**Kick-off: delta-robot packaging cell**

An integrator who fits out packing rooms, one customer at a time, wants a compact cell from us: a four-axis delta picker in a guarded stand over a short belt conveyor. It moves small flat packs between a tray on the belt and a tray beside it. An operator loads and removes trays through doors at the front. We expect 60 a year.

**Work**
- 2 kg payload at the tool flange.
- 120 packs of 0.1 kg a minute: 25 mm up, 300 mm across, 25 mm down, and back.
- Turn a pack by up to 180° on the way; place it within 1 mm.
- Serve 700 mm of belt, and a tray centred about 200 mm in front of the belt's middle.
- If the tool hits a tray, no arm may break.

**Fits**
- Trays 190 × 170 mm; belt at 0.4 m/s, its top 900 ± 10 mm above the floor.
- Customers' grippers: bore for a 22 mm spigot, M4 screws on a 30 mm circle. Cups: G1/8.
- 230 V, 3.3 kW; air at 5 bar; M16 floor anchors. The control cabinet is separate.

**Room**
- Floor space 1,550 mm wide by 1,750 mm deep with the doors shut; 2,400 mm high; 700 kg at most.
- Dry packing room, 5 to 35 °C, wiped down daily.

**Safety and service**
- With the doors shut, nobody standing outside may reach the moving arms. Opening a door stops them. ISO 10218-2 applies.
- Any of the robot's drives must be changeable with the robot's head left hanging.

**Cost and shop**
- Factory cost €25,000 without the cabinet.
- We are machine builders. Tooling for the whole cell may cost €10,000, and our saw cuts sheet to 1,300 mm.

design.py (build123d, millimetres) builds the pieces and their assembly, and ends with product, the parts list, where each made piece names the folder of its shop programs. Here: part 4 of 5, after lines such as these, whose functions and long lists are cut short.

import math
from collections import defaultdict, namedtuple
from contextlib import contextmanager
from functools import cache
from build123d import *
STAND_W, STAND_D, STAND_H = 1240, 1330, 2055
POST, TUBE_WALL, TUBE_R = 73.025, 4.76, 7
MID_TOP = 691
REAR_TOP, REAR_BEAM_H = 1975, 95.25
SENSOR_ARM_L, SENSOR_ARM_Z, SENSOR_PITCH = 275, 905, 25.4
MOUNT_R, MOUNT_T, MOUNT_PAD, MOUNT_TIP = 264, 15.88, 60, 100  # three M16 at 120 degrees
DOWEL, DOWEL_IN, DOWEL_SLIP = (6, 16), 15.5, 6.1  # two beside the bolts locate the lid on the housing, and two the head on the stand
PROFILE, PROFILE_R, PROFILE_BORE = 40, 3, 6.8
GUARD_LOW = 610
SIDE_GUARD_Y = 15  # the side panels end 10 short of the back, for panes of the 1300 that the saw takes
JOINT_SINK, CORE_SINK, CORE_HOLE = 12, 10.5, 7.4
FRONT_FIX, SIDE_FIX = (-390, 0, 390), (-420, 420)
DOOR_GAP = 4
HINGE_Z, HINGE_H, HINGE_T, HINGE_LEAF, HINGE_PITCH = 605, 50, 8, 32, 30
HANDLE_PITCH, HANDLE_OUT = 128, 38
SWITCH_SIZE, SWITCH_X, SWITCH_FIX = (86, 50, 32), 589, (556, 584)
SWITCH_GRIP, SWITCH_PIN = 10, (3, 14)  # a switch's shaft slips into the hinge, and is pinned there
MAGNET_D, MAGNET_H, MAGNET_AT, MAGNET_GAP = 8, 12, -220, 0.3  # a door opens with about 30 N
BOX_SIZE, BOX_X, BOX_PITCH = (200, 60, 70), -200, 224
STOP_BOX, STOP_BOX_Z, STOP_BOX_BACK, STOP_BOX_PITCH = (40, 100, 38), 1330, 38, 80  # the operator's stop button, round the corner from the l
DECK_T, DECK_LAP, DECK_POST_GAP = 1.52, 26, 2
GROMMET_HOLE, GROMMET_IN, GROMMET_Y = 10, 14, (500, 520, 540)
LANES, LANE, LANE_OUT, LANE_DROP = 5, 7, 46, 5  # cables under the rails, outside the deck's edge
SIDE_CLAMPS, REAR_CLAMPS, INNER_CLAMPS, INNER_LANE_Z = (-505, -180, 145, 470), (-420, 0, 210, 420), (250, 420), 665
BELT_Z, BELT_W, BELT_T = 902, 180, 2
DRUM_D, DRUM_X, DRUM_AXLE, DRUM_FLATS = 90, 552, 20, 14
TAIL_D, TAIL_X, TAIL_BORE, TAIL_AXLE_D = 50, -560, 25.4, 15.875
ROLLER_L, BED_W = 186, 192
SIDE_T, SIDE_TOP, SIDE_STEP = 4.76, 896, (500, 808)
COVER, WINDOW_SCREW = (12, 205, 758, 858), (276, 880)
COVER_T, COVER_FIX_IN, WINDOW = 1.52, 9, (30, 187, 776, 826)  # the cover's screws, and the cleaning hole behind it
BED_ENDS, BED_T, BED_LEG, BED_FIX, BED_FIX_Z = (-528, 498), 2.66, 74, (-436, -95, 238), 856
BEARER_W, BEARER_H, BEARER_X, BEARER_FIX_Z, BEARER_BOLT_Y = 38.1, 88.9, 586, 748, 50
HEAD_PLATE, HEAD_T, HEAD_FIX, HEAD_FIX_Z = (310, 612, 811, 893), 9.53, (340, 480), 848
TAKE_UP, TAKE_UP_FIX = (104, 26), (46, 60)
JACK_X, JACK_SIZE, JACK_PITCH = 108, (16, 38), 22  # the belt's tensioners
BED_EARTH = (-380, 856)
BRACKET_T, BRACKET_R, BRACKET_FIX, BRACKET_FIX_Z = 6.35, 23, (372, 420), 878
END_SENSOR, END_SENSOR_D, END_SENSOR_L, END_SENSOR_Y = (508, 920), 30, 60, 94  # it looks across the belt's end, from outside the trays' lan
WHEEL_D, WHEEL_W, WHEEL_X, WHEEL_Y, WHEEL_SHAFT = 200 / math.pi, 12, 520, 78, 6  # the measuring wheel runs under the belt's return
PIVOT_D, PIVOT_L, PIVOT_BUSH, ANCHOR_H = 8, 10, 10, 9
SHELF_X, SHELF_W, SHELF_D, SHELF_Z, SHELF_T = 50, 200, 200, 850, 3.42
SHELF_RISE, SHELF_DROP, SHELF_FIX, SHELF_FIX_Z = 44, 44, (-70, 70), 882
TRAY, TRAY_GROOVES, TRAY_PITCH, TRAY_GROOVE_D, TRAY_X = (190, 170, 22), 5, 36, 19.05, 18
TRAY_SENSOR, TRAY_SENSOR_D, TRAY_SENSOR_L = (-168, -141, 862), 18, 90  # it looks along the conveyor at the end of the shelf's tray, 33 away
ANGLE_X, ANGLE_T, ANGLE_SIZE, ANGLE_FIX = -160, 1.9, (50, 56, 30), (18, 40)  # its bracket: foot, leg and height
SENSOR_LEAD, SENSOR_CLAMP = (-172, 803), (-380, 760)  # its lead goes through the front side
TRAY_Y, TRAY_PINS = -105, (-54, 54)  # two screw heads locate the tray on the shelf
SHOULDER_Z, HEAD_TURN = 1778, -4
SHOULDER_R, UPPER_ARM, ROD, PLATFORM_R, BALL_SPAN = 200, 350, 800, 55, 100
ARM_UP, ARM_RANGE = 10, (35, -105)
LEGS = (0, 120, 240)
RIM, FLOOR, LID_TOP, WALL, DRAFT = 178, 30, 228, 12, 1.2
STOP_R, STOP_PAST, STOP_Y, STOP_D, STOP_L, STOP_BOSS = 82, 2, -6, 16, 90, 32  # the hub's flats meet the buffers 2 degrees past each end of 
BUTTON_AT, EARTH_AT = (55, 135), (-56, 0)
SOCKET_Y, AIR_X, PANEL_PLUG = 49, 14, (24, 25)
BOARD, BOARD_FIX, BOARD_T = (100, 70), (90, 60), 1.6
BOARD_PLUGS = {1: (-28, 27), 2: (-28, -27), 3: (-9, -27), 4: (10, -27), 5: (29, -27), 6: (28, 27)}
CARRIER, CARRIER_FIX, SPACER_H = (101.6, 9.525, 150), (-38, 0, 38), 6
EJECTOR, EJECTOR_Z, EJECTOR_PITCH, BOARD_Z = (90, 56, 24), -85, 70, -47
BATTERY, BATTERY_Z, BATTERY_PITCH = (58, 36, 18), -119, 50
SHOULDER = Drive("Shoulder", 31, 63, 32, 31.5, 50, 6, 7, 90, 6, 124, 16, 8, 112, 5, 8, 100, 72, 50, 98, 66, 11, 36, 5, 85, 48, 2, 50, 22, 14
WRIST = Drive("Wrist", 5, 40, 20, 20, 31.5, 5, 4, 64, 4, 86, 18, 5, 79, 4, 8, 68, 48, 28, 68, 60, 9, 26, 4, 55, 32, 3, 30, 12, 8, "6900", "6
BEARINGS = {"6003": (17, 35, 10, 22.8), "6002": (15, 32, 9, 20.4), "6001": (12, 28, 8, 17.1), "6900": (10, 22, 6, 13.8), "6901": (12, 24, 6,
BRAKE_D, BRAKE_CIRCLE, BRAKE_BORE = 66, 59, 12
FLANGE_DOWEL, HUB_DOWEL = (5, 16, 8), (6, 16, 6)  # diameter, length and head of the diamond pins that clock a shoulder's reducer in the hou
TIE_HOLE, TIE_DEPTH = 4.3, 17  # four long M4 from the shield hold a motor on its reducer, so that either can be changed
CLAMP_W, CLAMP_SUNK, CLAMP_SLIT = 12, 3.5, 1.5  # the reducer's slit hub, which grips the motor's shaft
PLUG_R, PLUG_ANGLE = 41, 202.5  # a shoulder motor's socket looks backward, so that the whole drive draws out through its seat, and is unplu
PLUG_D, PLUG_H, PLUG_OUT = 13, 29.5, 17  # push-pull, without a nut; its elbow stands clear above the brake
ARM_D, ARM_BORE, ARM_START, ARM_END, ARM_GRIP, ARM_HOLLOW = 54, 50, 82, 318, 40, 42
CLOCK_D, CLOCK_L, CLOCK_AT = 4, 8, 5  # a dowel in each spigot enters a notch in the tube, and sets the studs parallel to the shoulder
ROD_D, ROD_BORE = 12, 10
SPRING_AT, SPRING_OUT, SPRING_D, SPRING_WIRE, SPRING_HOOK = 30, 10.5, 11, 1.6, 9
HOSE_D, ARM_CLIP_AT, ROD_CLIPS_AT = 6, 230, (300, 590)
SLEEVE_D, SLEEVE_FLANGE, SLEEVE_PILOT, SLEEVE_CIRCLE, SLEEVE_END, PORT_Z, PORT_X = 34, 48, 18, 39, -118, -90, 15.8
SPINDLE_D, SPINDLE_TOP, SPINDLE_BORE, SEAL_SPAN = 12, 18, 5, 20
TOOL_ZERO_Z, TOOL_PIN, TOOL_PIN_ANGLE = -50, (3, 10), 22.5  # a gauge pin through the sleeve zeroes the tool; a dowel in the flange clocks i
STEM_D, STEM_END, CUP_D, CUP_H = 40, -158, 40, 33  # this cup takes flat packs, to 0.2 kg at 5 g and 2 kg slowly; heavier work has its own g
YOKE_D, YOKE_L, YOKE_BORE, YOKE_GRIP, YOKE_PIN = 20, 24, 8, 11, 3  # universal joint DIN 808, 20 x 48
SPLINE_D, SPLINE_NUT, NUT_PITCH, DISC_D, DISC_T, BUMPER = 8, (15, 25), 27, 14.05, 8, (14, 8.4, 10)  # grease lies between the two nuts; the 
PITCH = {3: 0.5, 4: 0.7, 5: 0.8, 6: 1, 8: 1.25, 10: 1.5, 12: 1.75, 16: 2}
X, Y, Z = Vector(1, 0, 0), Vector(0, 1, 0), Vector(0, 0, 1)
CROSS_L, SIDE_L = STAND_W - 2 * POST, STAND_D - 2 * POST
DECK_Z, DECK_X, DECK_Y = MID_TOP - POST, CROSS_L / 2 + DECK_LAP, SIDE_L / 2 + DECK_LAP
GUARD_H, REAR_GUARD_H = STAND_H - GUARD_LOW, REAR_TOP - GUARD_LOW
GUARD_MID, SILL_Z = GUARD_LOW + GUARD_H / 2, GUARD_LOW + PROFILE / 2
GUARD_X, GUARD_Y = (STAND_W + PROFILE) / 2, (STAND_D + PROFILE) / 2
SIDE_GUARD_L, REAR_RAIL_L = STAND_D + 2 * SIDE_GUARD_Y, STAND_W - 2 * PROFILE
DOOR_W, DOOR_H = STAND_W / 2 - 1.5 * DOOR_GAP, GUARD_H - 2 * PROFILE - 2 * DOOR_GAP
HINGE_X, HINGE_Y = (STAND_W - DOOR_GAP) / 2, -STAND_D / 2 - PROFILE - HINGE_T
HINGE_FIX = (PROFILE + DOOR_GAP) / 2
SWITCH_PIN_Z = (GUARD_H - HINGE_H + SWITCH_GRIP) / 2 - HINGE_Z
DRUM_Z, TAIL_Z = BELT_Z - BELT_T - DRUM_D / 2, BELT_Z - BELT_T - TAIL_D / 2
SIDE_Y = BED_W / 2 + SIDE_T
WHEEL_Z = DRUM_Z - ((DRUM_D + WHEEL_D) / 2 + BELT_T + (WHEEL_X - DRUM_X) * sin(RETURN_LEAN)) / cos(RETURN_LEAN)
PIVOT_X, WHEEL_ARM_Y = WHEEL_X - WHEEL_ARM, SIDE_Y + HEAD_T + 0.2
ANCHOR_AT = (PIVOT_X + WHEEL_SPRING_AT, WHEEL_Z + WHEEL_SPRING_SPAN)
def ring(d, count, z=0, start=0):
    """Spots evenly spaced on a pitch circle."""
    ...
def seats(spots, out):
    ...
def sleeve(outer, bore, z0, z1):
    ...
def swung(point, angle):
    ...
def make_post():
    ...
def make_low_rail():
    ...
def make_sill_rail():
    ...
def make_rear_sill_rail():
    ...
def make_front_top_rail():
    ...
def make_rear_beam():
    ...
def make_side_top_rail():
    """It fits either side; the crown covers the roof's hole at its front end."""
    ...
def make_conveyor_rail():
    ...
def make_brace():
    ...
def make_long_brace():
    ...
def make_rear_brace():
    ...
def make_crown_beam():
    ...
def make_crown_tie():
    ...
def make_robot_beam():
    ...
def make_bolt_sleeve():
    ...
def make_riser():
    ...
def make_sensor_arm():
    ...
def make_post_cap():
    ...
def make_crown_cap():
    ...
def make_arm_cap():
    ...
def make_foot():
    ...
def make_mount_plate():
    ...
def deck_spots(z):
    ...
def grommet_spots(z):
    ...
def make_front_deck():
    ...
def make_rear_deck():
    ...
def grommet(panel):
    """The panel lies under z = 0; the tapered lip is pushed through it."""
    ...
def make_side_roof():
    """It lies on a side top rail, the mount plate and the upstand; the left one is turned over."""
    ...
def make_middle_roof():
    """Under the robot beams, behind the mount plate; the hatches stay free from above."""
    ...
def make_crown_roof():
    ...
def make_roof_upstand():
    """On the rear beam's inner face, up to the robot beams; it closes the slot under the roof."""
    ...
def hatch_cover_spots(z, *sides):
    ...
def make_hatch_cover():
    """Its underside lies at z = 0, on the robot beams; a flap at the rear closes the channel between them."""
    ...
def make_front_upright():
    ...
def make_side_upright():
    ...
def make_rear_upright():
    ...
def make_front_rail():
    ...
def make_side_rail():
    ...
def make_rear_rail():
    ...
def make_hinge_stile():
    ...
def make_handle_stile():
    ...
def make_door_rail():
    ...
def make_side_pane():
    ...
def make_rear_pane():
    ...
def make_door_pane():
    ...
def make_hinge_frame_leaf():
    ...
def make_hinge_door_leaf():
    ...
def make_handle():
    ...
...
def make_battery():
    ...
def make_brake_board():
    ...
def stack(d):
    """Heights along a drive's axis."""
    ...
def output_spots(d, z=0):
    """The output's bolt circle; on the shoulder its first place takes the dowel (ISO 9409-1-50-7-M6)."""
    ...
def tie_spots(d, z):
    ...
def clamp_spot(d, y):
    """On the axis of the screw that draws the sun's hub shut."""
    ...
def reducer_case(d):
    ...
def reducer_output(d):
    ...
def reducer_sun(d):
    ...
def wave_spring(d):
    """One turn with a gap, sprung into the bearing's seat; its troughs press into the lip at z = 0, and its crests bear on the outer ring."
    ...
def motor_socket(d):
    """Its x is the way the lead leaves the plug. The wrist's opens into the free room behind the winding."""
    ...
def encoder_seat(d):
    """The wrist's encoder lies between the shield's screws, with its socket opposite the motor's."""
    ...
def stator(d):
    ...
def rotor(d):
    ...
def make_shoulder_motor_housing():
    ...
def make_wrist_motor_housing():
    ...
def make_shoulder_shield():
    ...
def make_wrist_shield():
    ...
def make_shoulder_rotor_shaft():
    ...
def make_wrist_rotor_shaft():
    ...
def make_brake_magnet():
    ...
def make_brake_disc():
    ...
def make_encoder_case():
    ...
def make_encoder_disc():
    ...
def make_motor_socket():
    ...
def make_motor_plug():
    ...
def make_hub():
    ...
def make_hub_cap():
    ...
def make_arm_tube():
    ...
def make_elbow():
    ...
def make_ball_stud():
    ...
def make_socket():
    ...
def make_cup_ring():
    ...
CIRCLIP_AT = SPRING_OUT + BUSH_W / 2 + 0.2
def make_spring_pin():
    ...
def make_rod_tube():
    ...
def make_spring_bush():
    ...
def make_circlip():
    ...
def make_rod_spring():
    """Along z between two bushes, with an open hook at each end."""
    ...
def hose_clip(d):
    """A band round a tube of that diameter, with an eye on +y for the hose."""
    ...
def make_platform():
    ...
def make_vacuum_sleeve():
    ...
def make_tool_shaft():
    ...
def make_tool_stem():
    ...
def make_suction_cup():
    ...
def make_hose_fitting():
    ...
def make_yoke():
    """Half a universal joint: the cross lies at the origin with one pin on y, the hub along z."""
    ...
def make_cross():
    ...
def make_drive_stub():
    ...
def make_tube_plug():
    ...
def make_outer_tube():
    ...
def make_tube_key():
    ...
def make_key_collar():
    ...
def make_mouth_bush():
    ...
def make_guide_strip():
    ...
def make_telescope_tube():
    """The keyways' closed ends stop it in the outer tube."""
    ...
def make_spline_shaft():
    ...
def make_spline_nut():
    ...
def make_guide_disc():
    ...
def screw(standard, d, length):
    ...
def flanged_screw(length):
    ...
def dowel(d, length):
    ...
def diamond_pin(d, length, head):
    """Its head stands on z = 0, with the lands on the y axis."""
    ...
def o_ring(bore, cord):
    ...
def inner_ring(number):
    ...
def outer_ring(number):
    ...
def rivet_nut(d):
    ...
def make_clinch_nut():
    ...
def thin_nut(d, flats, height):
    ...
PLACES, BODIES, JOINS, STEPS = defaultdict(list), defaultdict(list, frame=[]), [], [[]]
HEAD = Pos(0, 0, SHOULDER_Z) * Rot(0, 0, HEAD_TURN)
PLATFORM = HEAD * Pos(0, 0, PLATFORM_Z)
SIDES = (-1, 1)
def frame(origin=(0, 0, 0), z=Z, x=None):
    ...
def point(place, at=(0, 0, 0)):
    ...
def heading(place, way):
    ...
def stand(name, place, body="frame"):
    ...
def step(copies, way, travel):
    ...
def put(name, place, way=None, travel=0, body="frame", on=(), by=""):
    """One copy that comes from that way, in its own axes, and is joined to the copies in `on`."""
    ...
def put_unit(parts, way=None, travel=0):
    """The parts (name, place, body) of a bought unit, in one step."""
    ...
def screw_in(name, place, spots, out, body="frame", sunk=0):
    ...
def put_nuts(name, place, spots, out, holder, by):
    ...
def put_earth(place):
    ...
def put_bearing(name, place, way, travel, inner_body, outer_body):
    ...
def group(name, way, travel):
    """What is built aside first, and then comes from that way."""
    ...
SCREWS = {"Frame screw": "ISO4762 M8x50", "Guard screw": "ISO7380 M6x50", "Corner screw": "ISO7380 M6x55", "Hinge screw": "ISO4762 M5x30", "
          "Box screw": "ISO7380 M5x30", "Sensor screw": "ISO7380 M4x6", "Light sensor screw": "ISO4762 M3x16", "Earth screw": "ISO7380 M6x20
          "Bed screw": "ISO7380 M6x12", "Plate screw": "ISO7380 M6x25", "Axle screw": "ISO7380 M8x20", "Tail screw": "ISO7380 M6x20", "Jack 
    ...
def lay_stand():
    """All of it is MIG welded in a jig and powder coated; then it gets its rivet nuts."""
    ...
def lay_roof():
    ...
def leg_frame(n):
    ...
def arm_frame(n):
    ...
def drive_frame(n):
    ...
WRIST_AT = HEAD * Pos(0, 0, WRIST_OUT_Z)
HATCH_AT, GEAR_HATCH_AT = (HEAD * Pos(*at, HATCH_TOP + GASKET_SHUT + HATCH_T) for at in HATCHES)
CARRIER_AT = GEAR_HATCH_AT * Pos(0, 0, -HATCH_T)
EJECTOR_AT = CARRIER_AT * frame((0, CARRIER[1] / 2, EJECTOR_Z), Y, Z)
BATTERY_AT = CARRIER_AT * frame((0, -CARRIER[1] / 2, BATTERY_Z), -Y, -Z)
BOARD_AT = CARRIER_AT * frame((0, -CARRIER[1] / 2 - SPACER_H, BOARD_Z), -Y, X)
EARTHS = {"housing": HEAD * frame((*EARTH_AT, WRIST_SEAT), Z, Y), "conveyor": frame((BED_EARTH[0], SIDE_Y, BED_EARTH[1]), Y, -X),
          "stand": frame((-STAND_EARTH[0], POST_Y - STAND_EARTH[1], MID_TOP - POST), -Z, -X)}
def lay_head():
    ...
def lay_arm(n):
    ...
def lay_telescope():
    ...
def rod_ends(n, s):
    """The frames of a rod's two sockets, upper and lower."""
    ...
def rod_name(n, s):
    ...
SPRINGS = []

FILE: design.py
def lay_rods(n):
    """A rod is bonded lying on its sockets' flat backs, which sets them alike."""
    for s in SIDES:
        ends, body = rod_ends(n, s), rod_name(n, s)
        with group(body, heading(ends[0], Y), 15):
            tube = put("Rod tube", ends[0], body=body)
            for end in ends:
                socket = put("Socket", end, -Z, 30, body, [tube], "glue")
                put("Cup ring", end * frame(z=Y), -Z, 15, body, [socket], "press")
                pin = put("Spring pin", end * frame((0, 0, SPRING_AT), X), Z, 30, body, [socket], "press")
                for k in SIDES:
                    put("Spring bush", end * frame((k * SPRING_OUT, 0, SPRING_AT), X * k), Z, 15, body)
                    put("Bush clip", end * frame((k * CIRCLIP_AT, 0, SPRING_AT), X * k, Z), -X, 8, body, [pin], "snap")
    for end in rod_ends(n, -1):
        for x in (-SPRING_OUT, SPRING_OUT):
            spring = put("Rod spring", end * frame((x, -BALL_SPAN / 2, SPRING_AT), Y, -X), Y, 15, rod_name(n, -1))
            SPRINGS.append({"copy": spring, "from": [rod_name(n, -1), point(end, (x, 0, SPRING_AT))], "to": [rod_name(n, 1), point(end, (x, -BALL_SPAN, SPRING_AT))]})


def flat(y, x=0, z=0):
    """The place of a conveyor plate whose back lies at y."""
    return frame((x, y, z), -Y, X)


def lay_measuring_wheel():
    """Its arm lies outside the rear side, and the wheel's shaft reaches in through a hole that limits the swing."""
    body, (x, z), pivot = "wheel arm", ANCHOR_AT, frame((PIVOT_X, SIDE_Y, WHEEL_Z), Y)
    with group(body, Y, 20):
        arm = put("Wheel arm", flat(WHEEL_ARM_Y, PIVOT_X, WHEEL_Z), body=body)
        put("Pivot bush", pivot, Z, 15, body, [arm], "press")
        put("Spring anchor", frame((x, WHEEL_ARM_Y, WHEEL_Z), Y), Z, 15, body)
        put("Belt encoder", encoder := frame((WHEEL_X, WHEEL_ARM_Y, WHEEL_Z), Y), Z, 30, body)
    put("Pivot screw", pivot, Z, 25)
    STEPS[-1].append({"put": [stand("Measuring wheel", encoder, "measuring wheel")], "path": [[0, -50, 0], [-60, 0, -160]]})
    put("Spring anchor", frame((x, SIDE_Y + HEAD_T, z), Y), Z, 15)
    y = WHEEL_ARM_Y + ANCHOR_H
    spring = put("Wheel spring", frame((x, y, (z + WHEEL_Z) / 2), Z, Y), X, 15)
    SPRINGS.append({"copy": spring, "from": ["frame", [x, y, z]], "to": [body, [x, y, WHEEL_Z]]})

def lay_conveyor():
    world, width = Location(), BEARINGS["6001"][2]
    for s in SIDES:
        put("Bearer", Pos(s * BEARER_X, 0, MID_TOP), Z, 50)
        screw_in("Bearer bolt", world, [(s * BEARER_X, k * BEARER_BOLT_Y, MID_TOP + BEARER_H) for k in SIDES], Z)
    for s in SIDES:
        back = lambda inner, thickness: s * inner + thickness * (s > 0)
        face = lambda spots, y: [(x, s * y, z) for x, z in spots]
        put("Rear side" if s > 0 else "Front side", flat(back(BED_W / 2, SIDE_T)), Z * -s, 40)
        screw_in("Bearer screw", world, face([(k * BEARER_X, BEARER_FIX_Z) for k in SIDES], SIDE_Y), Y * s)
        if s < 0:
            put("Cable clamp", frame((SENSOR_CLAMP[0], -BED_W / 2, SENSOR_CLAMP[1]), -Y, Z), -Z, 20, on=["Front side-1"], by="glue")
            with group("bed", Y, 50):
                bed = put("Bed", Pos(0, 0, BELT_Z - BELT_T))
                for k in SIDES:
                    put_nuts("Clinch nut", world, [(x, k * (BED_W / 2 - BED_T), z) for x, z in BED_NUTS + OWN_NUTS[k]], Y * -k, bed, "press")
        screw_in("Bed screw", world, face([(x, BED_FIX_Z) for x in BED_FIX] + [WINDOW_SCREW] * (s < 0), SIDE_Y), Y * s)
        put("Head plate", flat(back(SIDE_Y, HEAD_T)), Z * -s, 40)
        screw_in("Plate screw", world, face([(x, HEAD_FIX_Z) for x in HEAD_FIX], SIDE_Y + HEAD_T), Y * s)
        put("Take-up plate", flat(back(SIDE_Y, HEAD_T), TAIL_X, TAIL_Z), Z * -s, 40)
        screw_in("Plate screw", world, face([(TAIL_X + x, TAIL_Z) for x in TAKE_UP_FIX], SIDE_Y + HEAD_T), Y * s)
        put("Jack block", flat(back(SIDE_Y, HEAD_T), TAIL_X + JACK_X, TAIL_Z), Z * -s, 40)
        screw_in("Plate screw", world, face([(TAIL_X + JACK_X, TAIL_Z + k * JACK_PITCH / 2) for k in SIDES], SIDE_Y + HEAD_T), Y * s)
        screw_in("Jack screw", world, face([(TAIL_X + TAKE_UP[0] - 14 + 40, TAIL_Z)], SIDE_Y + HEAD_T / 2), X)
        if s < 0:
            put_unit([("Drum stator", flat(0, DRUM_X, DRUM_Z), "frame"), ("Drum shell", flat(0, DRUM_X, DRUM_Z), "drum")], -Z, 50)
            with group("tail", Y, 50):
                roller = put("Tail roller", tail := flat(0, TAIL_X, TAIL_Z), body="tail roller")
                JOINS.append([put_bearing("Tail bearing", tail * Pos(0, 0, -ROLLER_L / 2), -Z, 30, "frame", "tail roller")[1], roller, "glue"])
                put("Tail axle", tail, Z, 210)
                JOINS.append([put_bearing("Tail bearing", tail * Pos(0, 0, ROLLER_L / 2 - width), Z, 30, "frame", "tail roller")[1], roller, "glue"])
            put("Belt", flat(0), "wound")
        screw_in("Tail screw", world, face([(TAIL_X, TAIL_Z)], SIDE_Y + HEAD_T), Y * s)
        put("Axle cap", frame((DRUM_X, s * (SIDE_Y + HEAD_T), DRUM_Z), Y * s), Z, 20)
        if s < 0:
            screw_in("Axle screw", world, face([(DRUM_X, DRUM_Z)], SIDE_Y + HEAD_T + 4), Y * s, sunk=5)
        else:
            put("Drum gland", frame((DRUM_X, SIDE_Y + HEAD_T + 4, DRUM_Z), Y), Z, 25)
    lay_measuring_wheel()
    y, (x, z) = SIDE_Y + HEAD_T + BRACKET_T, END_SENSOR
    with group("end sensor", Z, 80):
        put("Sensor bracket", flat(y))
        put("End sensor", frame((x, END_SENSOR_Y, z), Y), Z, 30)
        for face_y, way in ((y - BRACKET_T, -Y), (y, Y)):
            put("Sensor nut", frame((x, face_y, z), way, X), Z, END_SENSOR_L)
    screw_in("Bracket screw", world, [(fix, y, BRACKET_FIX_Z) for fix in BRACKET_FIX], Y)
    put_earth(EARTHS["conveyor"])
    put("Window cover", front := flat(-SIDE_Y), Z, 20)
    screw_in("Cover screw", front, cover_spots(COVER_T), Z)
    with group("shelf", -Y, 40):
        shelf = put("Shelf", place := Pos(SHELF_X, -SIDE_Y, SHELF_Z))
        put_nuts("Clinch nut", place, [(x, TRAY_Y, -SHELF_T) for x in TRAY_PINS], -Z, shelf, "press")
        screw_in("Tray screw", place, [(x, TRAY_Y, 0) for x in TRAY_PINS], Z)
    screw_in("Shelf screw", world, [(SHELF_X + x, -SIDE_Y - SHELF_T, SHELF_FIX_Z) for x in SHELF_FIX], -Y)
    put("Sensor angle", angle := flat(-SIDE_Y, ANGLE_X, TRAY_SENSOR[2]), Z, 30)
    screw_in("Sensor screw", angle, [(x, 0, ANGLE_T) for x in ANGLE_FIX], Z)
    with group("tray sensor", X, 15):
        put("Tray sensor", frame(TRAY_SENSOR, X))
        put("Tray sensor nut", frame((ANGLE_X + ANGLE_T, *TRAY_SENSOR[1:]), X, Z), -Z, 20)
    put("Tray sensor nut", frame((ANGLE_X, *TRAY_SENSOR[1:]), -X, Z), Z, 15)
    put("Side grommet", front * Pos(SENSOR_LEAD), Z, 15)
    put("Tray", place * Pos(0, TRAY_Y), Z, 30, on=[shelf], by="rests")
    put("Work tray", Pos(TRAY_X, 0, BELT_Z), Z, 30, "work tray")


def lay_deck():
    """Each sheet comes in from the side between the legs, and is lifted under the rails."""
    for name, turn in (("Front deck", 180), ("Rear deck", 0)):
        place = Pos(0, 0, DECK_Z) * Rot(0, 0, turn)
        path = lambda *moves: [heading(place, move) for move in (-Z * 100, *moves)]
        STEPS[-1].append({"put": [stand(name, place)], "path": path(-Y * 2 * DECK_LAP, X * STAND_W)})
        for seat in seats(deck_spots(-DECK_T), -Z):
            x, y, _ = seat.position
            STEPS[-1].append({"put": [stand("Deck screw", place * seat)], "path": path(Y * 150 if y > SIDE_L / 2 else X * math.copysign(150, x))})
    step([stand("Deck grommet", Pos(spot)) for spot in grommet_spots(DECK_Z)], list(Z), 100)


def lay_panel(place, width, height, uprights, rails, pane_name, body="frame", outside=-1):
    """A frame in the x-z plane of its place, with its outside that way along y; the pane slides into the slots before the second upright closes it."""
    for s, name in zip(SIDES, uprights):
        if s > 0 and pane_name:
            put(pane_name, place * frame(z=-Y, x=X), X, width, body)
        put(name, place * frame((s * (width - PROFILE) / 2, 0, 0), Z * s, X * s), X if s > 0 else None, 40 * (s > 0), body)
        for k in SIDES * (s < 0):
            along = -k if rails == "Front rail" else 1
            put(rails, place * frame((0, 0, k * (height - PROFILE) / 2), X * along, Z * along * outside), Z * along, 40, body)
        screw_in("Frame screw", place, [(s * (width / 2 - JOINT_SINK), 0, k * (height - PROFILE) / 2) for k in SIDES], X * s, body)


STOP_BOX_AT = frame((-GUARD_X - PROFILE / 2, SIDE_GUARD_Y - (SIDE_GUARD_L - PROFILE) / 2, STOP_BOX_Z), -X, -Y)


def lay_guard():
    world, core = Location(), PROFILE / 2 - CORE_SINK
    for s in SIDES:
        with group(f"{'left' if s < 0 else 'right'} panel", X * s, 60):
            lay_panel(Pos(s * GUARD_X, SIDE_GUARD_Y, GUARD_MID) * Rot(0, 0, 90), SIDE_GUARD_L, GUARD_H, ["Side upright"] * 2, "Side rail", "Side pane", outside=-s)
        screw_in("Guard screw", world, [(s * (GUARD_X + core), y, z) for y in SIDE_FIX for z in (SILL_Z, STAND_H - PROFILE / 2)], X * s)
    with group("rear panel", Y, 60):
        lay_panel(Pos(0, GUARD_Y, GUARD_LOW + REAR_GUARD_H / 2), STAND_W, REAR_GUARD_H, ["Rear upright"] * 2, "Rear rail", "Rear pane", outside=1)
    screw_in("Guard screw", world, [(x, GUARD_Y + core, z) for x in FRONT_FIX for z in (SILL_Z, REAR_TOP - PROFILE / 2)], Y)
    put("Terminal box", box := frame((BOX_X, GUARD_Y + PROFILE / 2, SILL_Z), Y, X), Z, 40)
    screw_in("Box screw", box, [(s * BOX_PITCH / 2, 0, 4) for s in SIDES], Z)
    for spot in stop_box_spots(0):
        put("Slot nut", STOP_BOX_AT * Pos(spot), Y, STAND_H - STOP_BOX_Z + STOP_BOX_PITCH)
    put("Stop button", STOP_BOX_AT, Z, 20)
    screw_in("Button screw", STOP_BOX_AT, stop_box_spots(4), Z)
    with group("door frame", -Y, 60):
        lay_panel(Pos(0, -GUARD_Y, GUARD_MID), STAND_W + 2 * PROFILE, GUARD_H, ["Front upright"] * 2, "Front rail", None)
    face = -GUARD_Y - PROFILE / 2
    screw_in("Guard screw", world, [(x, -GUARD_Y - core, z) for x in FRONT_FIX for z in (SILL_Z, STAND_H - PROFILE / 2)], -Y)
    screw_in("Corner screw", world, [(s * GUARD_X, -GUARD_Y - core, GUARD_MID) for s in SIDES], -Y)
    for s, door in zip(SIDES, ("left door", "right door")):
        side = lambda x, y, z: frame((s * x, y, z), Z * s, X * s)
        place = side((DOOR_W + DOOR_GAP) / 2, -GUARD_Y, GUARD_MID)
        with group(door, -Y, 60):
            lay_panel(place, DOOR_W, DOOR_H, ["Handle stile", "Hinge stile"], "Door rail", "Door pane", door)
            for k, rail in zip(SIDES, BODIES[door][1:3]):
                put("Door magnet", place * frame((MAGNET_AT, PROFILE / 2 - MAGNET_H - MAGNET_GAP, k * (DOOR_H - PROFILE) / 2), Y), Z, 20, door, [rail], "glue")
            put("Handle", handle := side((PROFILE + DOOR_GAP) / 2, face, GUARD_MID), -Y, 20, door)
            screw_in("Handle screw", handle, [(0, PROFILE - CORE_SINK, k * HANDLE_PITCH / 2) for k in SIDES], Y, door)
        for k in (1, -1):
            hinge = side(HINGE_X, HINGE_Y, GUARD_MID + k * HINGE_Z)
            _, leaf = put_unit([("Hinge frame leaf", hinge, "frame"), ("Hinge door leaf", hinge, door)], -Y, 30)
            for way, body in ((1, "frame"), (-1, door)):
                screw_in("Hinge screw", hinge, [(way * HINGE_FIX, 5, j * HINGE_PITCH / 2) for j in SIDES], -Y, body)
        switch = Pos(s * HINGE_X, HINGE_Y, GUARD_LOW)
        _, shaft = put_unit([("Left door switch" if s < 0 else "Right door switch", switch, "frame"), ("Switch shaft", switch, door)], -Z, 30)
        put("Switch pin", switch * frame((0, SWITCH_PIN[1] / 2, SWITCH_PIN_Z), -Y), Z, 20, door, [shaft, leaf], "press")
        screw_in("Switch screw", world, [(s * x, -GUARD_Y, GUARD_LOW - SWITCH_SIZE[2] + 12) for x in SWITCH_FIX], -Z, sunk=12)


def lay_cell():
    put("Light sensor", sensor := lay_stand(), Z, 30)
    screw_in("Light sensor screw", sensor, [(s * SENSOR_PITCH / 2, 0, 12) for s in SIDES], Z)
    put_earth(EARTHS["stand"])
    lay_roof()
    with group("head", -Z, 120):
        lay_head()
    screw_in("Beam bolt", Location(), ring(2 * MOUNT_R, 3, STAND_H + POST, 60)[::2], Z)
    screw_in("Mount bolt", Location(), [(-MOUNT_R, 0, STAND_H)], Z)
    for n in (1, 2, 3):
        lay_arm(n)
    lay_telescope()
    for n in (1, 2, 3):
        lay_rods(n)
    put("Arm clip", arm_frame(1) * frame((ARM_CLIP_AT, 0, 0), X, -Z), "tied", 0, "arm 1", ["Arm tube-1"], "clamp")
    for z in ROD_CLIPS_AT:
        put("Rod clip", rod_ends(1, 1)[0] * Pos(0, 0, z), "tied", 0, "rod 1b", ["Rod tube-2"], "clamp")
    lay_conveyor()
    lay_deck()
    for s, rail_copy in ((1, "Conveyor rail-1"), (-1, "Conveyor rail-2")):
        for y in SIDE_CLAMPS:
            put("Cable clamp", Pos(s * (CROSS_L / 2 + LANE_OUT), y, DECK_Z), -Z, 20, on=[rail_copy], by="glue")
        for y in INNER_CLAMPS:
            clamp = stand("Cable clamp", place := frame((s * CROSS_L / 2, y, INNER_LANE_Z), X * s, Z))
            STEPS[-1].append({"put": [clamp], "path": [heading(place, move) for move in (-Z * 20, X * POST, Z * 2 * POST)]})
            JOINS.append([clamp, rail_copy, "glue"])
    for x in REAR_CLAMPS:
        put("Cable clamp", Pos(x, SIDE_L / 2 + LANE_OUT, DECK_Z) * Rot(0, 0, 90), -Z, 20, on=["Rear sill rail-1"], by="glue")
    lay_guard()
    put("Hatch cover", cover := Pos(0, 0, STAND_H + POST), Z, 100)
    step([stand("Deck screw", cover * seat) for seat in seats(hatch_cover_spots(DECK_T, *SIDES), Z)], heading(cover, Z), 30)
    return sensor


def copies(name, piece):
    return [place * piece for place in PLACES[name]]


def screws(name):
    standard, size = SCREWS[name].split(" M")
    return copies(name, screw(standard, *map(int, size.split("x"))))


def arm_angles(x, y, z):
    """The three shoulders' moves that bring the cup's lip to that point of the cell."""
    moves = {}
    for n, leg in enumerate(LEGS, 1):
        r, t = swung((x, y), -HEAD_TURN - leg)
        r, h = r + PLATFORM_R - SHOULDER_R, z - SHOULDER_Z - STEM_END + CUP_H
        reach = (r * r + h * h + t * t + UPPER_ARM ** 2 - ROD ** 2) / (2 * UPPER_ARM * math.hypot(r, h))
        moves[f"axis {n}"] = round(ARM_UP - math.degrees(math.atan2(h, r) + math.acos(reach)), 1)
    return moves


# ---- cables and hoses ----
def lead(d, finish, *stops):
    """A cable through points (body, place, point); it leaves and arrives along its first and last stretch."""
    at = [Vector(point(place, spot)) for _, place, spot in stops]
    legs = [(b - a).normalized() for a, b in zip(at, at[1:])]
    ways = [legs[0], *[(a + b).normalized() for a, b in zip(legs, legs[1:])], legs[-1]]
    return {"d": d, "finish": finish, "through": [[stop[0], list(p), [round(v, 3) for v in way]] for stop, p, way in zip(stops, at, ways)]}


def fixed(place, *spots):
    return [("frame", place, spot) for spot in spots]


def round_wrist(start, end, radius, z):
    """Points in the housing from one bearing to another, round the wrist's motor."""
    turn = (end - start + 180) % 360 - 180
    count = int(abs(turn) // 40) + 1
    return fixed(HEAD, *[swung((radius, 0, z), start + turn * k / count) for k in range(count + 1)][:-1])


def panel_end(side, k):
    """Up into one of the two plugs under the service plate, from a loop that lets the plate be lifted until they are in reach."""
    (x, y, _), end = swung((6, 0, 0), 72 * k), -16 - PANEL_PLUG[1]
    return fixed(HATCH_AT, (2 * x, side * (SOCKET_Y + 8) + y, end - 42), (x, side * SOCKET_Y + y, end - 14), (x, side * SOCKET_Y + y, end))


def board_end(k):
    """Into the board's plug Jk, from a loop under the carrier that lets it be lifted out."""
    x, y = BOARD_PLUGS[k]
    return [*fixed(CARRIER_AT, (x - 12, 52, -135 - 2 * k), (x, 12, -162 - 2 * k), (x, -42, -150)), *fixed(BOARD_AT, (x, y - 30, 34), (x, y - 4, 28), (x, y, BOARD_T))]


def head_cables():
    """A shoulder's leads are long enough to follow its drive out through the seat."""
    cables, s, outlet = [], stack(SHOULDER), ((PLUG_OUT, 0, PLUG_H), (PLUG_OUT + 14, 0, PLUG_H))
    front = LEGS[2] + 50
    for n in (1, 2, 3):
        drive, leg, bearing = drive_frame(n), leg_frame(n), LEGS[n - 1] + 50
        cables.append(lead(7, "orange rubber", *fixed(drive * motor_socket(SHOULDER), *outlet), *fixed(leg, (172, 218, 78), (140, 210, 112), (105, 115, 135)), *round_wrist(bearing + 15, 90, 88, 130 + 8 * n), *panel_end(1, n)))
        cables.append(lead(5, "green rubber", *fixed(drive, (0, -28, s.encoder_z + 7), (0, -55, s.encoder_z + 7)), *fixed(leg, (175, 215, 88), (128, 195, 120), (100, 135, 135)), *round_wrist(bearing + 15, -90, 76, 130 + 8 * n), *panel_end(-1, n)))
        to_board = fixed(leg, (175, 178, 76), (105, 150, 100), (75, 100, 125)) + round_wrist(bearing + 10, front + 40 * (n == 2), 98, 122 + 5 * n) if n != 3 else fixed(leg, (185, 165, 66), (140, 125, 72))
        cables.append(lead(4, "grey rubber", *fixed(drive, (0, -BRAKE_D / 2 - 6, s.shield_end + 11), (0, -55, s.shield_end + 11)), *to_board, *board_end(n + 1)))
    top = EJECTOR[0] / 2
    cables.append(lead(6, "orange rubber", *fixed(WRIST_AT * motor_socket(WRIST), *outlet), *round_wrist(PLUG_ANGLE - 20, 100, 64, 150), *panel_end(1, 4)))
    cables.append(lead(5, "green rubber", *fixed(WRIST_AT * encoder_seat(WRIST), (0, -28, 7), (0, -34, 6), (0, -48, -8), (0, -52, -45)), *round_wrist(10, -80, 56, 142),
                       *fixed(HATCH_AT, (0, -SOCKET_Y, -76), (0, -SOCKET_Y, -16 - PANEL_PLUG[1]))))
    cables.append(lead(3, "green plastic", *fixed(EARTHS["housing"], (18, 0, 2.5), (34, 0, 8)), *round_wrist(135, 90, 72, 140), *panel_end(1, 0)))
    cables.append(lead(5, "grey rubber", *board_end(1)[::-1], *fixed(HEAD, (10, -125, 135)), *panel_end(-1, 0)))
    cables.append(lead(4, "grey rubber", *fixed(EJECTOR_AT, (-top, 18, 12), (-top - 16, 18, 12)), *board_end(5)[1:]))
    cables.append(lead(4, "grey rubber", *fixed(HEAD, (*BUTTON_AT, FLOOR + 30), (*BUTTON_AT, FLOOR + 55), (72, 85, 112)), *round_wrist(30, front, 90, 118), *board_end(6)))
    cables.append(lead(4, "grey rubber", *fixed(BATTERY_AT, (BATTERY[0] / 2, 0, 9), (BATTERY[0] / 2 + 14, 0, 9)), *fixed(CARRIER_AT, (0, 20, -172), (-5, 70, -140)), *fixed(HEAD, (22, -125, 140)), *panel_end(-1, 4)))
    for x, y, _ in air_spots(0):
        cables.append(lead(8, "blue plastic", *fixed(GEAR_HATCH_AT, (x, y, -10)), *fixed(CARRIER_AT, (x, y, EJECTOR_Z + top))))
    return cables


def vacuum_hose():
    """From the ejector through the gland, along the first arm and its far rod, to the sleeve; a loop at each joint lasts for its whole range."""
    gland, arm, rod, leg = HEAD * gland_seat().location, arm_frame(1), rod_ends(1, 1)[0], leg_frame(1)
    on_arm, on_rod = ARM_D / 2 + 4.5, ROD_D / 2 + 4.5
    return lead(HOSE_D, "dark grey plastic", *fixed(EJECTOR_AT, (-EJECTOR[0] / 2, 0, 12), (-EJECTOR[0] / 2 - 18, 0, 12)), *fixed(CARRIER_AT, (20, 50, -165)),
                *fixed(HEAD, (75, -110, 105), (100, -20, 108), (98, 70, 110), (170, 112, 98), (250, 104, 70), (266, 100, 10)), *fixed(gland, (0, 0, -22), (0, 0, -8), (0, 0, 22), (0, 0, 45)),
                *[("arm 1", leg, p) for p in ((372, 96, -66), (392, 88, -36), (362, 78, -2), (338, 64, 26), (352, 46, 44))],
                *[("arm 1", arm, p) for p in ((ARM_CLIP_AT - 12, on_arm, 0), (ARM_CLIP_AT + 12, on_arm, 0), (285, 62, -45))],
                *[("arm 1", leg, p) for p in ((520, 88, -32), (590, 88, -62), (606, 84, -120), (560, 78, -172), (480, 70, -185))],
                *[("rod 1b", rod, p) for p in ((-22, on_rod + 2, ROD_CLIPS_AT[0] - 40), *[(0, on_rod, z + k * 10) for z in ROD_CLIPS_AT for k in SIDES])],
                *[("platform", PLATFORM, p) for p in ((190, 60, 95), (212, 48, -15), (180, 28, -105), (115, 8, -128), (58, 0, PORT_Z - 3), (PORT_X + 16, 0, PORT_Z))])


def tied(d, *corners, bend=25, finish="grey rubber"):
    """A fixed cable in straight runs, with a bend at each corner."""
    at = [Vector(corner) for corner in corners]
    through = []
    for k, (a, b) in enumerate(zip(at, at[1:])):
        way, back = (b - a).normalized(), min(bend, 0.45 * (b - a).length)
        through += [["frame", [round(v, 2) for v in p], [round(v, 3) for v in way]] for p in (a + way * back * (k > 0), b - way * back * (k < len(at) - 2))]
    return {"d": d, "finish": finish, "through": through}


def cell_cables(sensor):
    """Those from inside the guard drop through the rear deck; all are clamped under the stand's rails, each in its lane, and rise into the terminal box."""
    under, inner, rear = DECK_Z - LANE_DROP, CROSS_L / 2, SIDE_L / 2
    out = lambda lane: LANE_OUT + (LANES // 2 - lane) * LANE

    def into_box(x):
        return [(x, GUARD_Y - 5, under - 65), (x, GUARD_Y + 50, under - 65), (x, GUARD_Y + 50, SILL_Z - BOX_SIZE[2] / 2 - 1)]

    def along_rear(s, lane, start):
        box_x = BOX_X + gland_x(s, lane)
        return [(s * (inner - start), rear + out(lane), under), (box_x, rear + out(lane), under), *into_box(box_x)]

    def along_side(s, lane):
        x, corner = s * (inner + out(lane)), 70 + 3 * lane
        return [(x, 45 - rear, under), (x, rear - corner, under), *along_rear(s, lane, corner)]

    def through_deck(s, k, z):
        """Down through the k-th grommet from the front."""
        x, y = s * (inner - GROMMET_IN), GROMMET_Y[k]
        return [(x, y, z), (x, y, under - 28), *along_rear(s, 3 + (s < 0) - k, 90)]

    def inside_rail(s, k, y, drop):
        """Down from that height to the side rail's inner face, and back along it."""
        x, z = s * (inner - LANE_DROP), INNER_LANE_Z + k * LANE
        return [(x, y, drop), (x, y, z), (x, INNER_CLAMPS[-1] + 30, z), *through_deck(s, k, z)]

    low, y, (end_x, end_z) = GUARD_LOW - 14, SIDE_Y + HEAD_T, END_SENSOR
    (tray_x, tray_y, tray_z), (lead_x, lead_z), behind = TRAY_SENSOR, SENSOR_LEAD, LANE_DROP - BED_W / 2
    in_slot = lambda z: point(STOP_BOX_AT, (0, z - STOP_BOX_Z, -6))
    return [*[tied(5, (s * (SWITCH_X - SWITCH_SIZE[0] / 2), -GUARD_Y, low), (s * (inner - 55), -GUARD_Y, low), (s * (inner - 55), -rear, low + 6), *along_side(s, s < 0)) for s in SIDES],
            tied(5, (DRUM_X, y - 44, DRUM_Z), (DRUM_X, y + 52, DRUM_Z), *inside_rail(1, 0, y + 52, DRUM_Z - 70)),
            tied(4, (WHEEL_X, WHEEL_ARM_Y + 34, WHEEL_Z), (WHEEL_X, y + 76, WHEEL_Z), *inside_rail(1, 1, y + 76, MID_TOP + 30)),
            tied(4, (end_x, END_SENSOR_Y + END_SENSOR_L, end_z), (end_x, y + 92, end_z), *inside_rail(1, 2, y + 92, DRUM_Z - 60)),
            tied(5, *[point(STOP_BOX_AT, (-STOP_BOX_BACK, -STOP_BOX[1] / 2 - down, 12)) for down in (1, 35)], point(STOP_BOX_AT, (0, -140, 12)), in_slot(STOP_BOX_Z - 200), in_slot(low), (-GUARD_X, 5 - rear, low), *along_side(-1, 0)),
            tied(4, point(sensor, (-17, 0, 6)), (8 - inner, rear + 3, SENSOR_ARM_Z + 10), (8 - inner, rear - 8, MID_TOP + 60), *through_deck(-1, 2, MID_TOP)),
            tied(4, TRAY_SENSOR, (tray_x - 38, tray_y, tray_z), (tray_x - 38, tray_y, tray_z - 40), (lead_x, tray_y, lead_z), (lead_x, behind + 35, lead_z), (lead_x - 90, behind, SENSOR_CLAMP[1]),
                 *inside_rail(-1, 0, behind, SENSOR_CLAMP[1])),
            tied(3, point(EARTHS["conveyor"], (18, 0, 2.5)), (BED_EARTH[0] - 36, SIDE_Y + 2.5, BED_EARTH[1] - 20), *inside_rail(-1, 1, SIDE_Y + 2.5, MID_TOP + 30), finish="green plastic"),
            tied(3, point(EARTHS["stand"], (18, 0, 2.5)), point(EARTHS["stand"], (26, 0, 12)), *into_box(BOX_X + gland_x(1, 4)), finish="green plastic")]


if __name__ == "__main__":
    light_sensor = lay_cell()
    assembly = Compound(children=[
        *copies("Foot", make_foot()),  # Foot
        *copies("Post", make_post()),  # Post
        *copies("Low rail", make_low_rail()),  # Low rail
        *copies("Sill rail", make_sill_rail()),  # Sill rail
        *copies("Front top rail", make_front_top_rail()),  # Front top rail
        *copies("Brace", make_brace()),  # Brace
        *copies("Conveyor rail", make_conveyor_rail()),  # Conveyor rail
        *copies("Side top rail", make_side_top_rail()),  # Side top rail
        *copies("Long brace", make_long_brace()),  # Long brace
        *copies("Rear sill rail", make_rear_sill_rail()),  # Rear sill rail
        *copies("Rear beam", make_rear_beam()),  # Rear beam
        *copies("Rear brace", make_rear_brace()),  # Rear brace
        *copies("Crown beam", make_crown_beam()),  # Crown beam
        *copies("Crown tie", make_crown_tie()),  # Crown tie
        *copies("Crown cap", make_crown_cap()),  # Crown cap
        *copies("Post cap", make_post_cap()),  # Post cap
        *copies("Riser", make_riser()),  # Riser
        *copies("Robot beam", make_robot_beam()),  # Robot beam
        *copies("Mount plate", make_mount_plate()),  # Mount plate
        *copies("Bolt sleeve", make_bolt_sleeve()),  # Bolt sleeve
        *copies("Sensor arm", make_sensor_arm()),  # Sensor arm
        *copies("Arm cap", make_arm_cap()),  # Arm cap
        *copies("M6 rivet nut", rivet_nut(6)),  # M6 rivet nut
        *copies("M8 rivet nut", rivet_nut(8)),  # M8 rivet nut
        *copies("Light sensor", make_light_sensor()),  # Light sensor
        *screws("Light sensor screw"),  # Light sensor screw
        *copies("Earth lug", make_earth_lug()),  # Earth lug
        *screws("Earth screw"),  # Earth screw
        *copies("Roof upstand", make_roof_upstand()),  # Roof upstand
        *copies("Middle roof", make_middle_roof()),  # Middle roof
        *copies("Side roof", make_side_roof()),  # Side roof
        *copies("Crown roof", make_crown_roof()),  # Crown roof
        *copies("Roof screw", flanged_screw(25)),  # Roof screw
        *copies("Housing", make_housing()),  # Housing
        *copies("Flange dowel", diamond_pin(*FLANGE_DOWEL)),  # Flange dowel
        *copies("Shoulder reducer case", reducer_case(SHOULDER)),  # Shoulder reducer case
        *copies("Shoulder reducer output", reducer_output(SHOULDER)),  # Shoulder reducer output
        *copies("Shoulder reducer sun", reducer_sun(SHOULDER)),  # Shoulder reducer sun
        *copies("Shoulder O-ring", o_ring(97, 2)),  # Shoulder O-ring
        *copies("Shoulder motor housing", make_shoulder_motor_housing()),  # Shoulder motor housing
        *screws("Motor screw"),  # Motor screw
        *screws("Shoulder clamp screw"),  # Shoulder clamp screw
        *copies("Shoulder stator", stator(SHOULDER)),  # Shoulder stator
        *copies("Shoulder wave spring", wave_spring(SHOULDER)),  # Shoulder wave spring
        *copies("Shoulder rotor shaft", make_shoulder_rotor_shaft()),  # Shoulder rotor shaft
        *copies("Shoulder rotor", rotor(SHOULDER)),  # Shoulder rotor
        *copies("Shoulder front bearing inner ring", inner_ring(SHOULDER.front)),  # Shoulder front bearing inner ring
        *copies("Shoulder front bearing outer ring", outer_ring(SHOULDER.front)),  # Shoulder front bearing outer ring
        *copies("Shoulder rear bearing inner ring", inner_ring(SHOULDER.rear)),  # Shoulder rear bearing inner ring
        *copies("Shoulder rear bearing outer ring", outer_ring(SHOULDER.rear)),  # Shoulder rear bearing outer ring
        *copies("Shoulder shield", make_shoulder_shield()),  # Shoulder shield
        *screws("Shield screw"),  # Shield screw
        *copies("Motor socket", make_motor_socket()),  # Motor socket
        *copies("Motor plug", make_motor_plug()),  # Motor plug
        *copies("Brake magnet", make_brake_magnet()),  # Brake magnet
        *copies("Brake disc", make_brake_disc()),  # Brake disc
        *screws("Brake screw"),  # Brake screw
        *copies("Encoder case", make_encoder_case()),  # Encoder case
        *copies("Encoder disc", make_encoder_disc()),  # Encoder disc
        *screws("Encoder screw"),  # Encoder screw
        *screws("Drive screw"),  # Drive screw
        *copies("Stop pin", dowel(STOP_D, STOP_L)),  # Stop pin
        *copies("Buffer", make_buffer()),  # Buffer
        *copies("Wrist reducer case", reducer_case(WRIST)),  # Wrist reducer case
        *copies("Wrist reducer output", reducer_output(WRIST)),  # Wrist reducer output
        *copies("Wrist reducer sun", reducer_sun(WRIST)),  # Wrist reducer sun
        *copies("Wrist O-ring", o_ring(61, 2)),  # Wrist O-ring
        *copies("Wrist motor housing", make_wrist_motor_housing()),  # Wrist motor housing
        *screws("Wrist screw"),  # Wrist screw
        *copies("Wrist stator", stator(WRIST)),  # Wrist stator
        *copies("Wrist wave spring", wave_spring(WRIST)),  # Wrist wave spring
        *copies("Wrist rotor shaft", make_wrist_rotor_shaft()),  # Wrist rotor shaft
        *copies("Wrist rotor", rotor(WRIST)),  # Wrist rotor
        *copies("Wrist front bearing inner ring", inner_ring(WRIST.front)),  # Wrist front bearing inner ring
        *copies("Wrist front bearing outer ring", outer_ring(WRIST.front)),  # Wrist front bearing outer ring
        *copies("Wrist rear bearing inner ring", inner_ring(WRIST.rear)),  # Wrist rear bearing inner ring

        *copies("Wrist rear bearing outer ring", outer_ring(WRIST.rear)),  # Wrist rear bearing outer ring
        *copies("Wrist shield", make_wrist_shield()),  # Wrist shield
        *screws("Wrist motor screw"),  # Wrist motor screw
        *screws("Wrist clamp screw"),  # Wrist clamp screw
        *copies("Release button", make_release_button()),  # Release button
        *copies("Hose gland", make_hose_gland()),  # Hose gland
        *copies("Head dowel", dowel(*DOWEL)),  # Head dowel
        *copies("Lid", make_lid()),  # Lid
        *screws("Lid screw"),  # Lid screw
        *copies("Seal band", make_seal_band()),  # Seal band
        *copies("Band clip", make_band_clip()),  # Band clip
        *screws("Clip screw"),  # Clip screw
        *copies("Hatch gasket", make_hatch_gasket()),  # Hatch gasket
        *copies("Service plate", make_service_plate()),  # Service plate
        *copies("Power socket", make_panel_socket()),  # Power socket
        *copies("Signal socket", make_panel_socket()),  # Signal socket
        *copies("Power plug", make_panel_plug()),  # Power plug
        *copies("Signal plug", make_panel_plug()),  # Signal plug
        *copies("Gear plate", make_gear_plate()),  # Gear plate
        *copies("Air inlet", make_air_inlet()),  # Air inlet
        *copies("Silencer", make_silencer()),  # Silencer
        *copies("Gear carrier", make_gear_carrier()),  # Gear carrier
        *screws("Hatch screw"),  # Hatch screw
        *copies("Ejector", make_ejector()),  # Ejector
        *screws("Gear screw"),  # Gear screw
        *copies("Battery", make_battery()),  # Battery
        *copies("Board spacer", sleeve(6, 3.2, 0, SPACER_H)),  # Board spacer
        *copies("Brake board", make_brake_board()),  # Brake board
        *screws("Board screw"),  # Board screw
        *screws("Beam bolt"),  # Beam bolt
        *screws("Mount bolt"),  # Mount bolt
        *copies("Hub", make_hub()),  # Hub
        *copies("Hub dowel", diamond_pin(*HUB_DOWEL)),  # Hub dowel
        *copies("Tube dowel", dowel(CLOCK_D, CLOCK_L)),  # Tube dowel
        *copies("Arm tube", make_arm_tube()),  # Arm tube
        *copies("Elbow", make_elbow()),  # Elbow
        *copies("Ball stud", make_ball_stud()),  # Ball stud
        *screws("Hub screw"),  # Hub screw
        *copies("Hub cap", make_hub_cap()),  # Hub cap
        *copies("Spline shaft", make_spline_shaft()),  # Spline shaft
        *copies("Spline nut", make_spline_nut()),  # Spline nut
        *copies("Guide disc", make_guide_disc()),  # Guide disc
        *screws("Disc screw"),  # Disc screw
        *copies("Telescope tube", make_telescope_tube()),  # Telescope tube
        *copies("Bumper", sleeve(*BUMPER[:2], 0, BUMPER[2])),  # Bumper
        *copies("Drag ring", o_ring(17, 1.5)),  # Drag ring
        *copies("Guide strip", make_guide_strip()),  # Guide strip
        *copies("Outer tube", make_outer_tube()),  # Outer tube
        *copies("Tube key", make_tube_key()),  # Tube key
        *copies("Key collar", make_key_collar()),  # Key collar
        *copies("Mouth bush", make_mouth_bush()),  # Mouth bush
        *copies("Tube plug", make_tube_plug()),  # Tube plug
        *copies("Yoke", make_yoke()),  # Yoke
        *copies("Cross", make_cross()),  # Cross
        *copies("Yoke pin", sleeve(YOKE_PIN, 1.8, 0, 18)),  # Yoke pin
        *copies("Drive stub", make_drive_stub()),  # Drive stub
        *screws("Stub screw"),  # Stub screw
        *copies("Platform", make_platform()),  # Platform
        *copies("Vacuum sleeve", make_vacuum_sleeve()),  # Vacuum sleeve
        *screws("Sleeve screw"),  # Sleeve screw
        *copies("Hose fitting", make_hose_fitting()),  # Hose fitting
        *copies("Tool shaft", make_tool_shaft()),  # Tool shaft
        *copies("Tool dowel", dowel(*TOOL_PIN)),  # Tool dowel
        *copies("Spindle bearing inner ring", inner_ring("6901")),  # Spindle bearing inner ring
        *copies("Spindle bearing outer ring", outer_ring("6901")),  # Spindle bearing outer ring
        *copies("Spindle O-ring", o_ring(SPINDLE_D, 2)),  # Spindle O-ring
        *copies("Spindle shim", sleeve(15.5, SPINDLE_D + 0.1, 0, 1)),  # Spindle shim
        *copies("Spindle nut", thin_nut(SPINDLE_D, 18, 6)),  # Spindle nut
        *copies("Tool stem", make_tool_stem()),  # Tool stem
        *copies("Stem O-ring", o_ring(11, 1.5)),  # Stem O-ring
        *screws("Stem screw"),  # Stem screw
        *copies("Suction cup", make_suction_cup()),  # Suction cup
        *copies("Rod tube", make_rod_tube()),  # Rod tube
        *copies("Socket", make_socket()),  # Socket
        *copies("Cup ring", make_cup_ring()),  # Cup ring
        *copies("Spring pin", make_spring_pin()),  # Spring pin
        *copies("Spring bush", make_spring_bush()),  # Spring bush
        *copies("Bush clip", make_circlip()),  # Bush clip
        *copies("Rod spring", make_rod_spring()),  # Rod spring
        *copies("Arm clip", hose_clip(ARM_D)),  # Arm clip
        *copies("Rod clip", hose_clip(ROD_D)),  # Rod clip
        *copies("Bearer", make_bearer()),  # Bearer
        *screws("Bearer bolt"),  # Bearer bolt
        *copies("Front side", make_front_side()),  # Front side
        *screws("Bearer screw"),  # Bearer screw
        *copies("Bed", make_bed()),  # Bed
        *copies("Clinch nut", make_clinch_nut()),  # Clinch nut
        *screws("Bed screw"),  # Bed screw
        *copies("Head plate", make_head_plate()),  # Head plate
        *screws("Plate screw"),  # Plate screw
        *copies("Take-up plate", make_take_up_plate()),  # Take-up plate
        *copies("Jack block", make_jack_block()),  # Jack block
        *screws("Jack screw"),  # Jack screw
        *copies("Drum stator", make_drum_stator()),  # Drum stator
        *copies("Drum shell", make_drum_shell()),  # Drum shell
        *copies("Tail roller", make_tail_roller()),  # Tail roller
        *copies("Tail bearing inner ring", inner_ring("6001")),  # Tail bearing inner ring
        *copies("Tail bearing outer ring", outer_ring("6001")),  # Tail bearing outer ring
        *copies("Tail axle", make_tail_axle()),  # Tail axle
        *copies("Belt", make_belt()),  # Belt
        *screws("Tail screw"),  # Tail screw
        *copies("Axle cap", make_axle_cap()),  # Axle cap
        *screws("Axle screw"),  # Axle screw
        *copies("Rear side", make_rear_side()),  # Rear side
        *copies("Drum gland", make_drum_gland()),  # Drum gland
        *copies("Wheel arm", make_wheel_arm()),  # Wheel arm
        *copies("Belt encoder", make_belt_encoder()),  # Belt encoder
        *copies("Measuring wheel", make_measuring_wheel()),  # Measuring wheel
        *copies("Pivot bush", sleeve(PIVOT_BUSH + 0.02, PIVOT_D + 0.03, 0.05, PIVOT_L - 0.05)),  # Pivot bush
        *copies("Pivot screw", make_pivot_screw()),  # Pivot screw
        *copies("Spring anchor", make_spring_anchor()),  # Spring anchor
        *copies("Wheel spring", make_wheel_spring()),  # Wheel spring
        *copies("Sensor bracket", make_sensor_bracket()),  # Sensor bracket
        *copies("End sensor", make_end_sensor()),  # End sensor
        *copies("Sensor nut", thin_nut(END_SENSOR_D, 36, 5)),  # Sensor nut
        *screws("Bracket screw"),  # Bracket screw
        *copies("Window cover", make_window_cover()),  # Window cover
        *screws("Cover screw"),  # Cover screw
        *copies("Shelf", make_shelf()),  # Shelf
        *screws("Tray screw"),  # Tray screw
        *screws("Shelf screw"),  # Shelf screw
        *copies("Tray sensor", make_tray_sensor()),  # Tray sensor
        *copies("Tray sensor nut", thin_nut(TRAY_SENSOR_D, 24, 4)),  # Tray sensor nut
        *copies("Sensor angle", make_sensor_angle()),  # Sensor angle
        *copies("Side grommet", grommet(SIDE_T)),  # Side grommet
        *screws("Sensor screw"),  # Sensor screw
        *copies("Tray", make_tray()),  # Tray
        *copies("Work tray", make_tray()),  # Work tray
        *copies("Front deck", make_front_deck()),  # Front deck
        *copies("Rear deck", make_rear_deck()),  # Rear deck
        *copies("Deck screw", flanged_screw(20)),  # Deck screw
        *copies("Deck grommet", grommet(DECK_T)),  # Deck grommet
        *copies("Side upright", make_side_upright()),  # Side upright
        *copies("Side rail", make_side_rail()),  # Side rail
        *screws("Frame screw"),  # Frame screw
        *copies("Side pane", make_side_pane()),  # Side pane
        *screws("Guard screw"),  # Guard screw
        *copies("Rear upright", make_rear_upright()),  # Rear upright
        *copies("Rear rail", make_rear_rail()),  # Rear rail
        *copies("Rear pane", make_rear_pane()),  # Rear pane
        *copies("Terminal box", make_terminal_box()),  # Terminal box
        *screws("Box screw"),  # Box screw
        *copies("Slot nut", make_slot_nut()),  # Slot nut
        *copies("Stop button", make_stop_button()),  # Stop button
        *screws("Button screw"),  # Button screw
        *copies("Front upright", make_front_upright()),  # Front upright
        *copies("Front rail", make_front_rail()),  # Front rail
        *screws("Corner screw"),  # Corner screw
        *copies("Handle stile", make_handle_stile()),  # Handle stile
        *copies("Door rail", make_door_rail()),  # Door rail
        *copies("Door pane", make_door_pane()),  # Door pane
        *copies("Hinge stile", make_hinge_stile()),  # Hinge stile
        *copies("Door magnet", sleeve(MAGNET_D, 0, 0, MAGNET_H)),  # Door magnet
        *copies("Handle", make_handle()),  # Handle
        *screws("Handle screw"),  # Handle screw
        *copies("Hinge frame leaf", make_hinge_frame_leaf()),  # Hinge frame leaf
        *copies("Hinge door leaf", make_hinge_door_leaf()),  # Hinge door leaf
        *screws("Hinge screw"),  # Hinge screw
        *copies("Left door switch", make_left_door_switch()),  # Left door switch
        *copies("Switch shaft", make_switch_shaft()),  # Switch shaft
        *copies("Switch pin", sleeve(SWITCH_PIN[0], 1.8, 0, SWITCH_PIN[1])),  # Switch pin
        *screws("Switch screw"),  # Switch screw
        *copies("Right door switch", make_right_door_switch()),  # Right door switch
        *copies("Cable clamp", make_cable_clamp()),  # Cable clamp
        *copies("Hatch cover", make_hatch_cover()),  # Hatch cover
    ])

    def thread(male, d, start, way, length, pitch=None):
        return {"male": male, "d": d, "pitch": pitch or PITCH[d], "from": list(Vector(start)), "to": list(Vector(start) + way * length)}

    def tapped(spots, out, d, depth):
        return [thread(False, d, spot, -out, depth) for spot in spots]

    def made(material, finish, *names, **more):
        return {name: {"folder": name.lower().replace(" ", "_").replace("-", "_"), "material": material, "finish": finish, **more} for name in names}

    def bought(what, finish, material, grams, *threads, **more):
        return {"bought": what, "finish": finish, "material": material, "grams": grams, **({"threads": list(threads)} if threads else {}), **more}

    def drive_pieces(d, reducer, motor, grams):
        pieces = {"reducer case": bought(reducer, "dark grey paint", "steel", grams[0], *tapped(tie_spots(d, d.body_z), Z, 4, TIE_DEPTH)),
                  "reducer output": bought(reducer, "steel", "steel", grams[1], *tapped(output_spots(d), -Z, d.out_screw, 12)),
                  "reducer sun": bought(reducer, "steel", "steel", grams[2], *tapped([clamp_spot(d, CLAMP_SLIT / 2)], -Y, d.clamp_screw, 2 * d.clamp_screw)),
                  "stator": bought(motor, "copper", "steel", grams[3]), "rotor": bought(motor, "steel", "steel", grams[4])}
        pieces |= {f"{end} bearing {side} ring": {"bought": f"BEARING {number}"} for end, number in (("front", d.front), ("rear", d.rear)) for side in ("inner", "outer")}
        return {f"{d.name} {name}": piece for name, piece in pieces.items()}

    GREY, WHITE, DARK, ALU = "#b9bbc0 paint", "#d2d5da paint", "#35363c paint", "#b0b2c4 aluminium"
    STEEL, LIGHT_ALLOY = "mild steel S235", "aluminium 6061-T6"
    BRAKE, ENCODER = "spring-applied brake 24 V 10 W 4 Nm", "absolute multi-turn encoder kit 17 bit 5 V, with temperature sensor"
    SPLINE, DRUM, HINGE, SWITCH = "ball spline set 8 mm, two sealed nuts", "drum motor 90 x 186, crowned, 230 V 60 W, 0.4 m/s", "profile hinge 64 x 50", "hinge safety switch, 2 NC 24 V"
    MOTOR_PLUG, POWER_PLUG, SIGNAL_PLUG = "keyed push-pull connector M12, 3 + PE, 630 V 16 A", "keyed panel coupling M25, 12 + PE, 400 V 20 A", "keyed panel coupling M25, 26 poles, 60 V 4 A"
    END_EYE, TRAY_EYE = "photoelectric sensor M30, 24 V, with two nuts", "photoelectric sensor M18 x 90, background suppression at 100 mm, 24 V, with two nuts"
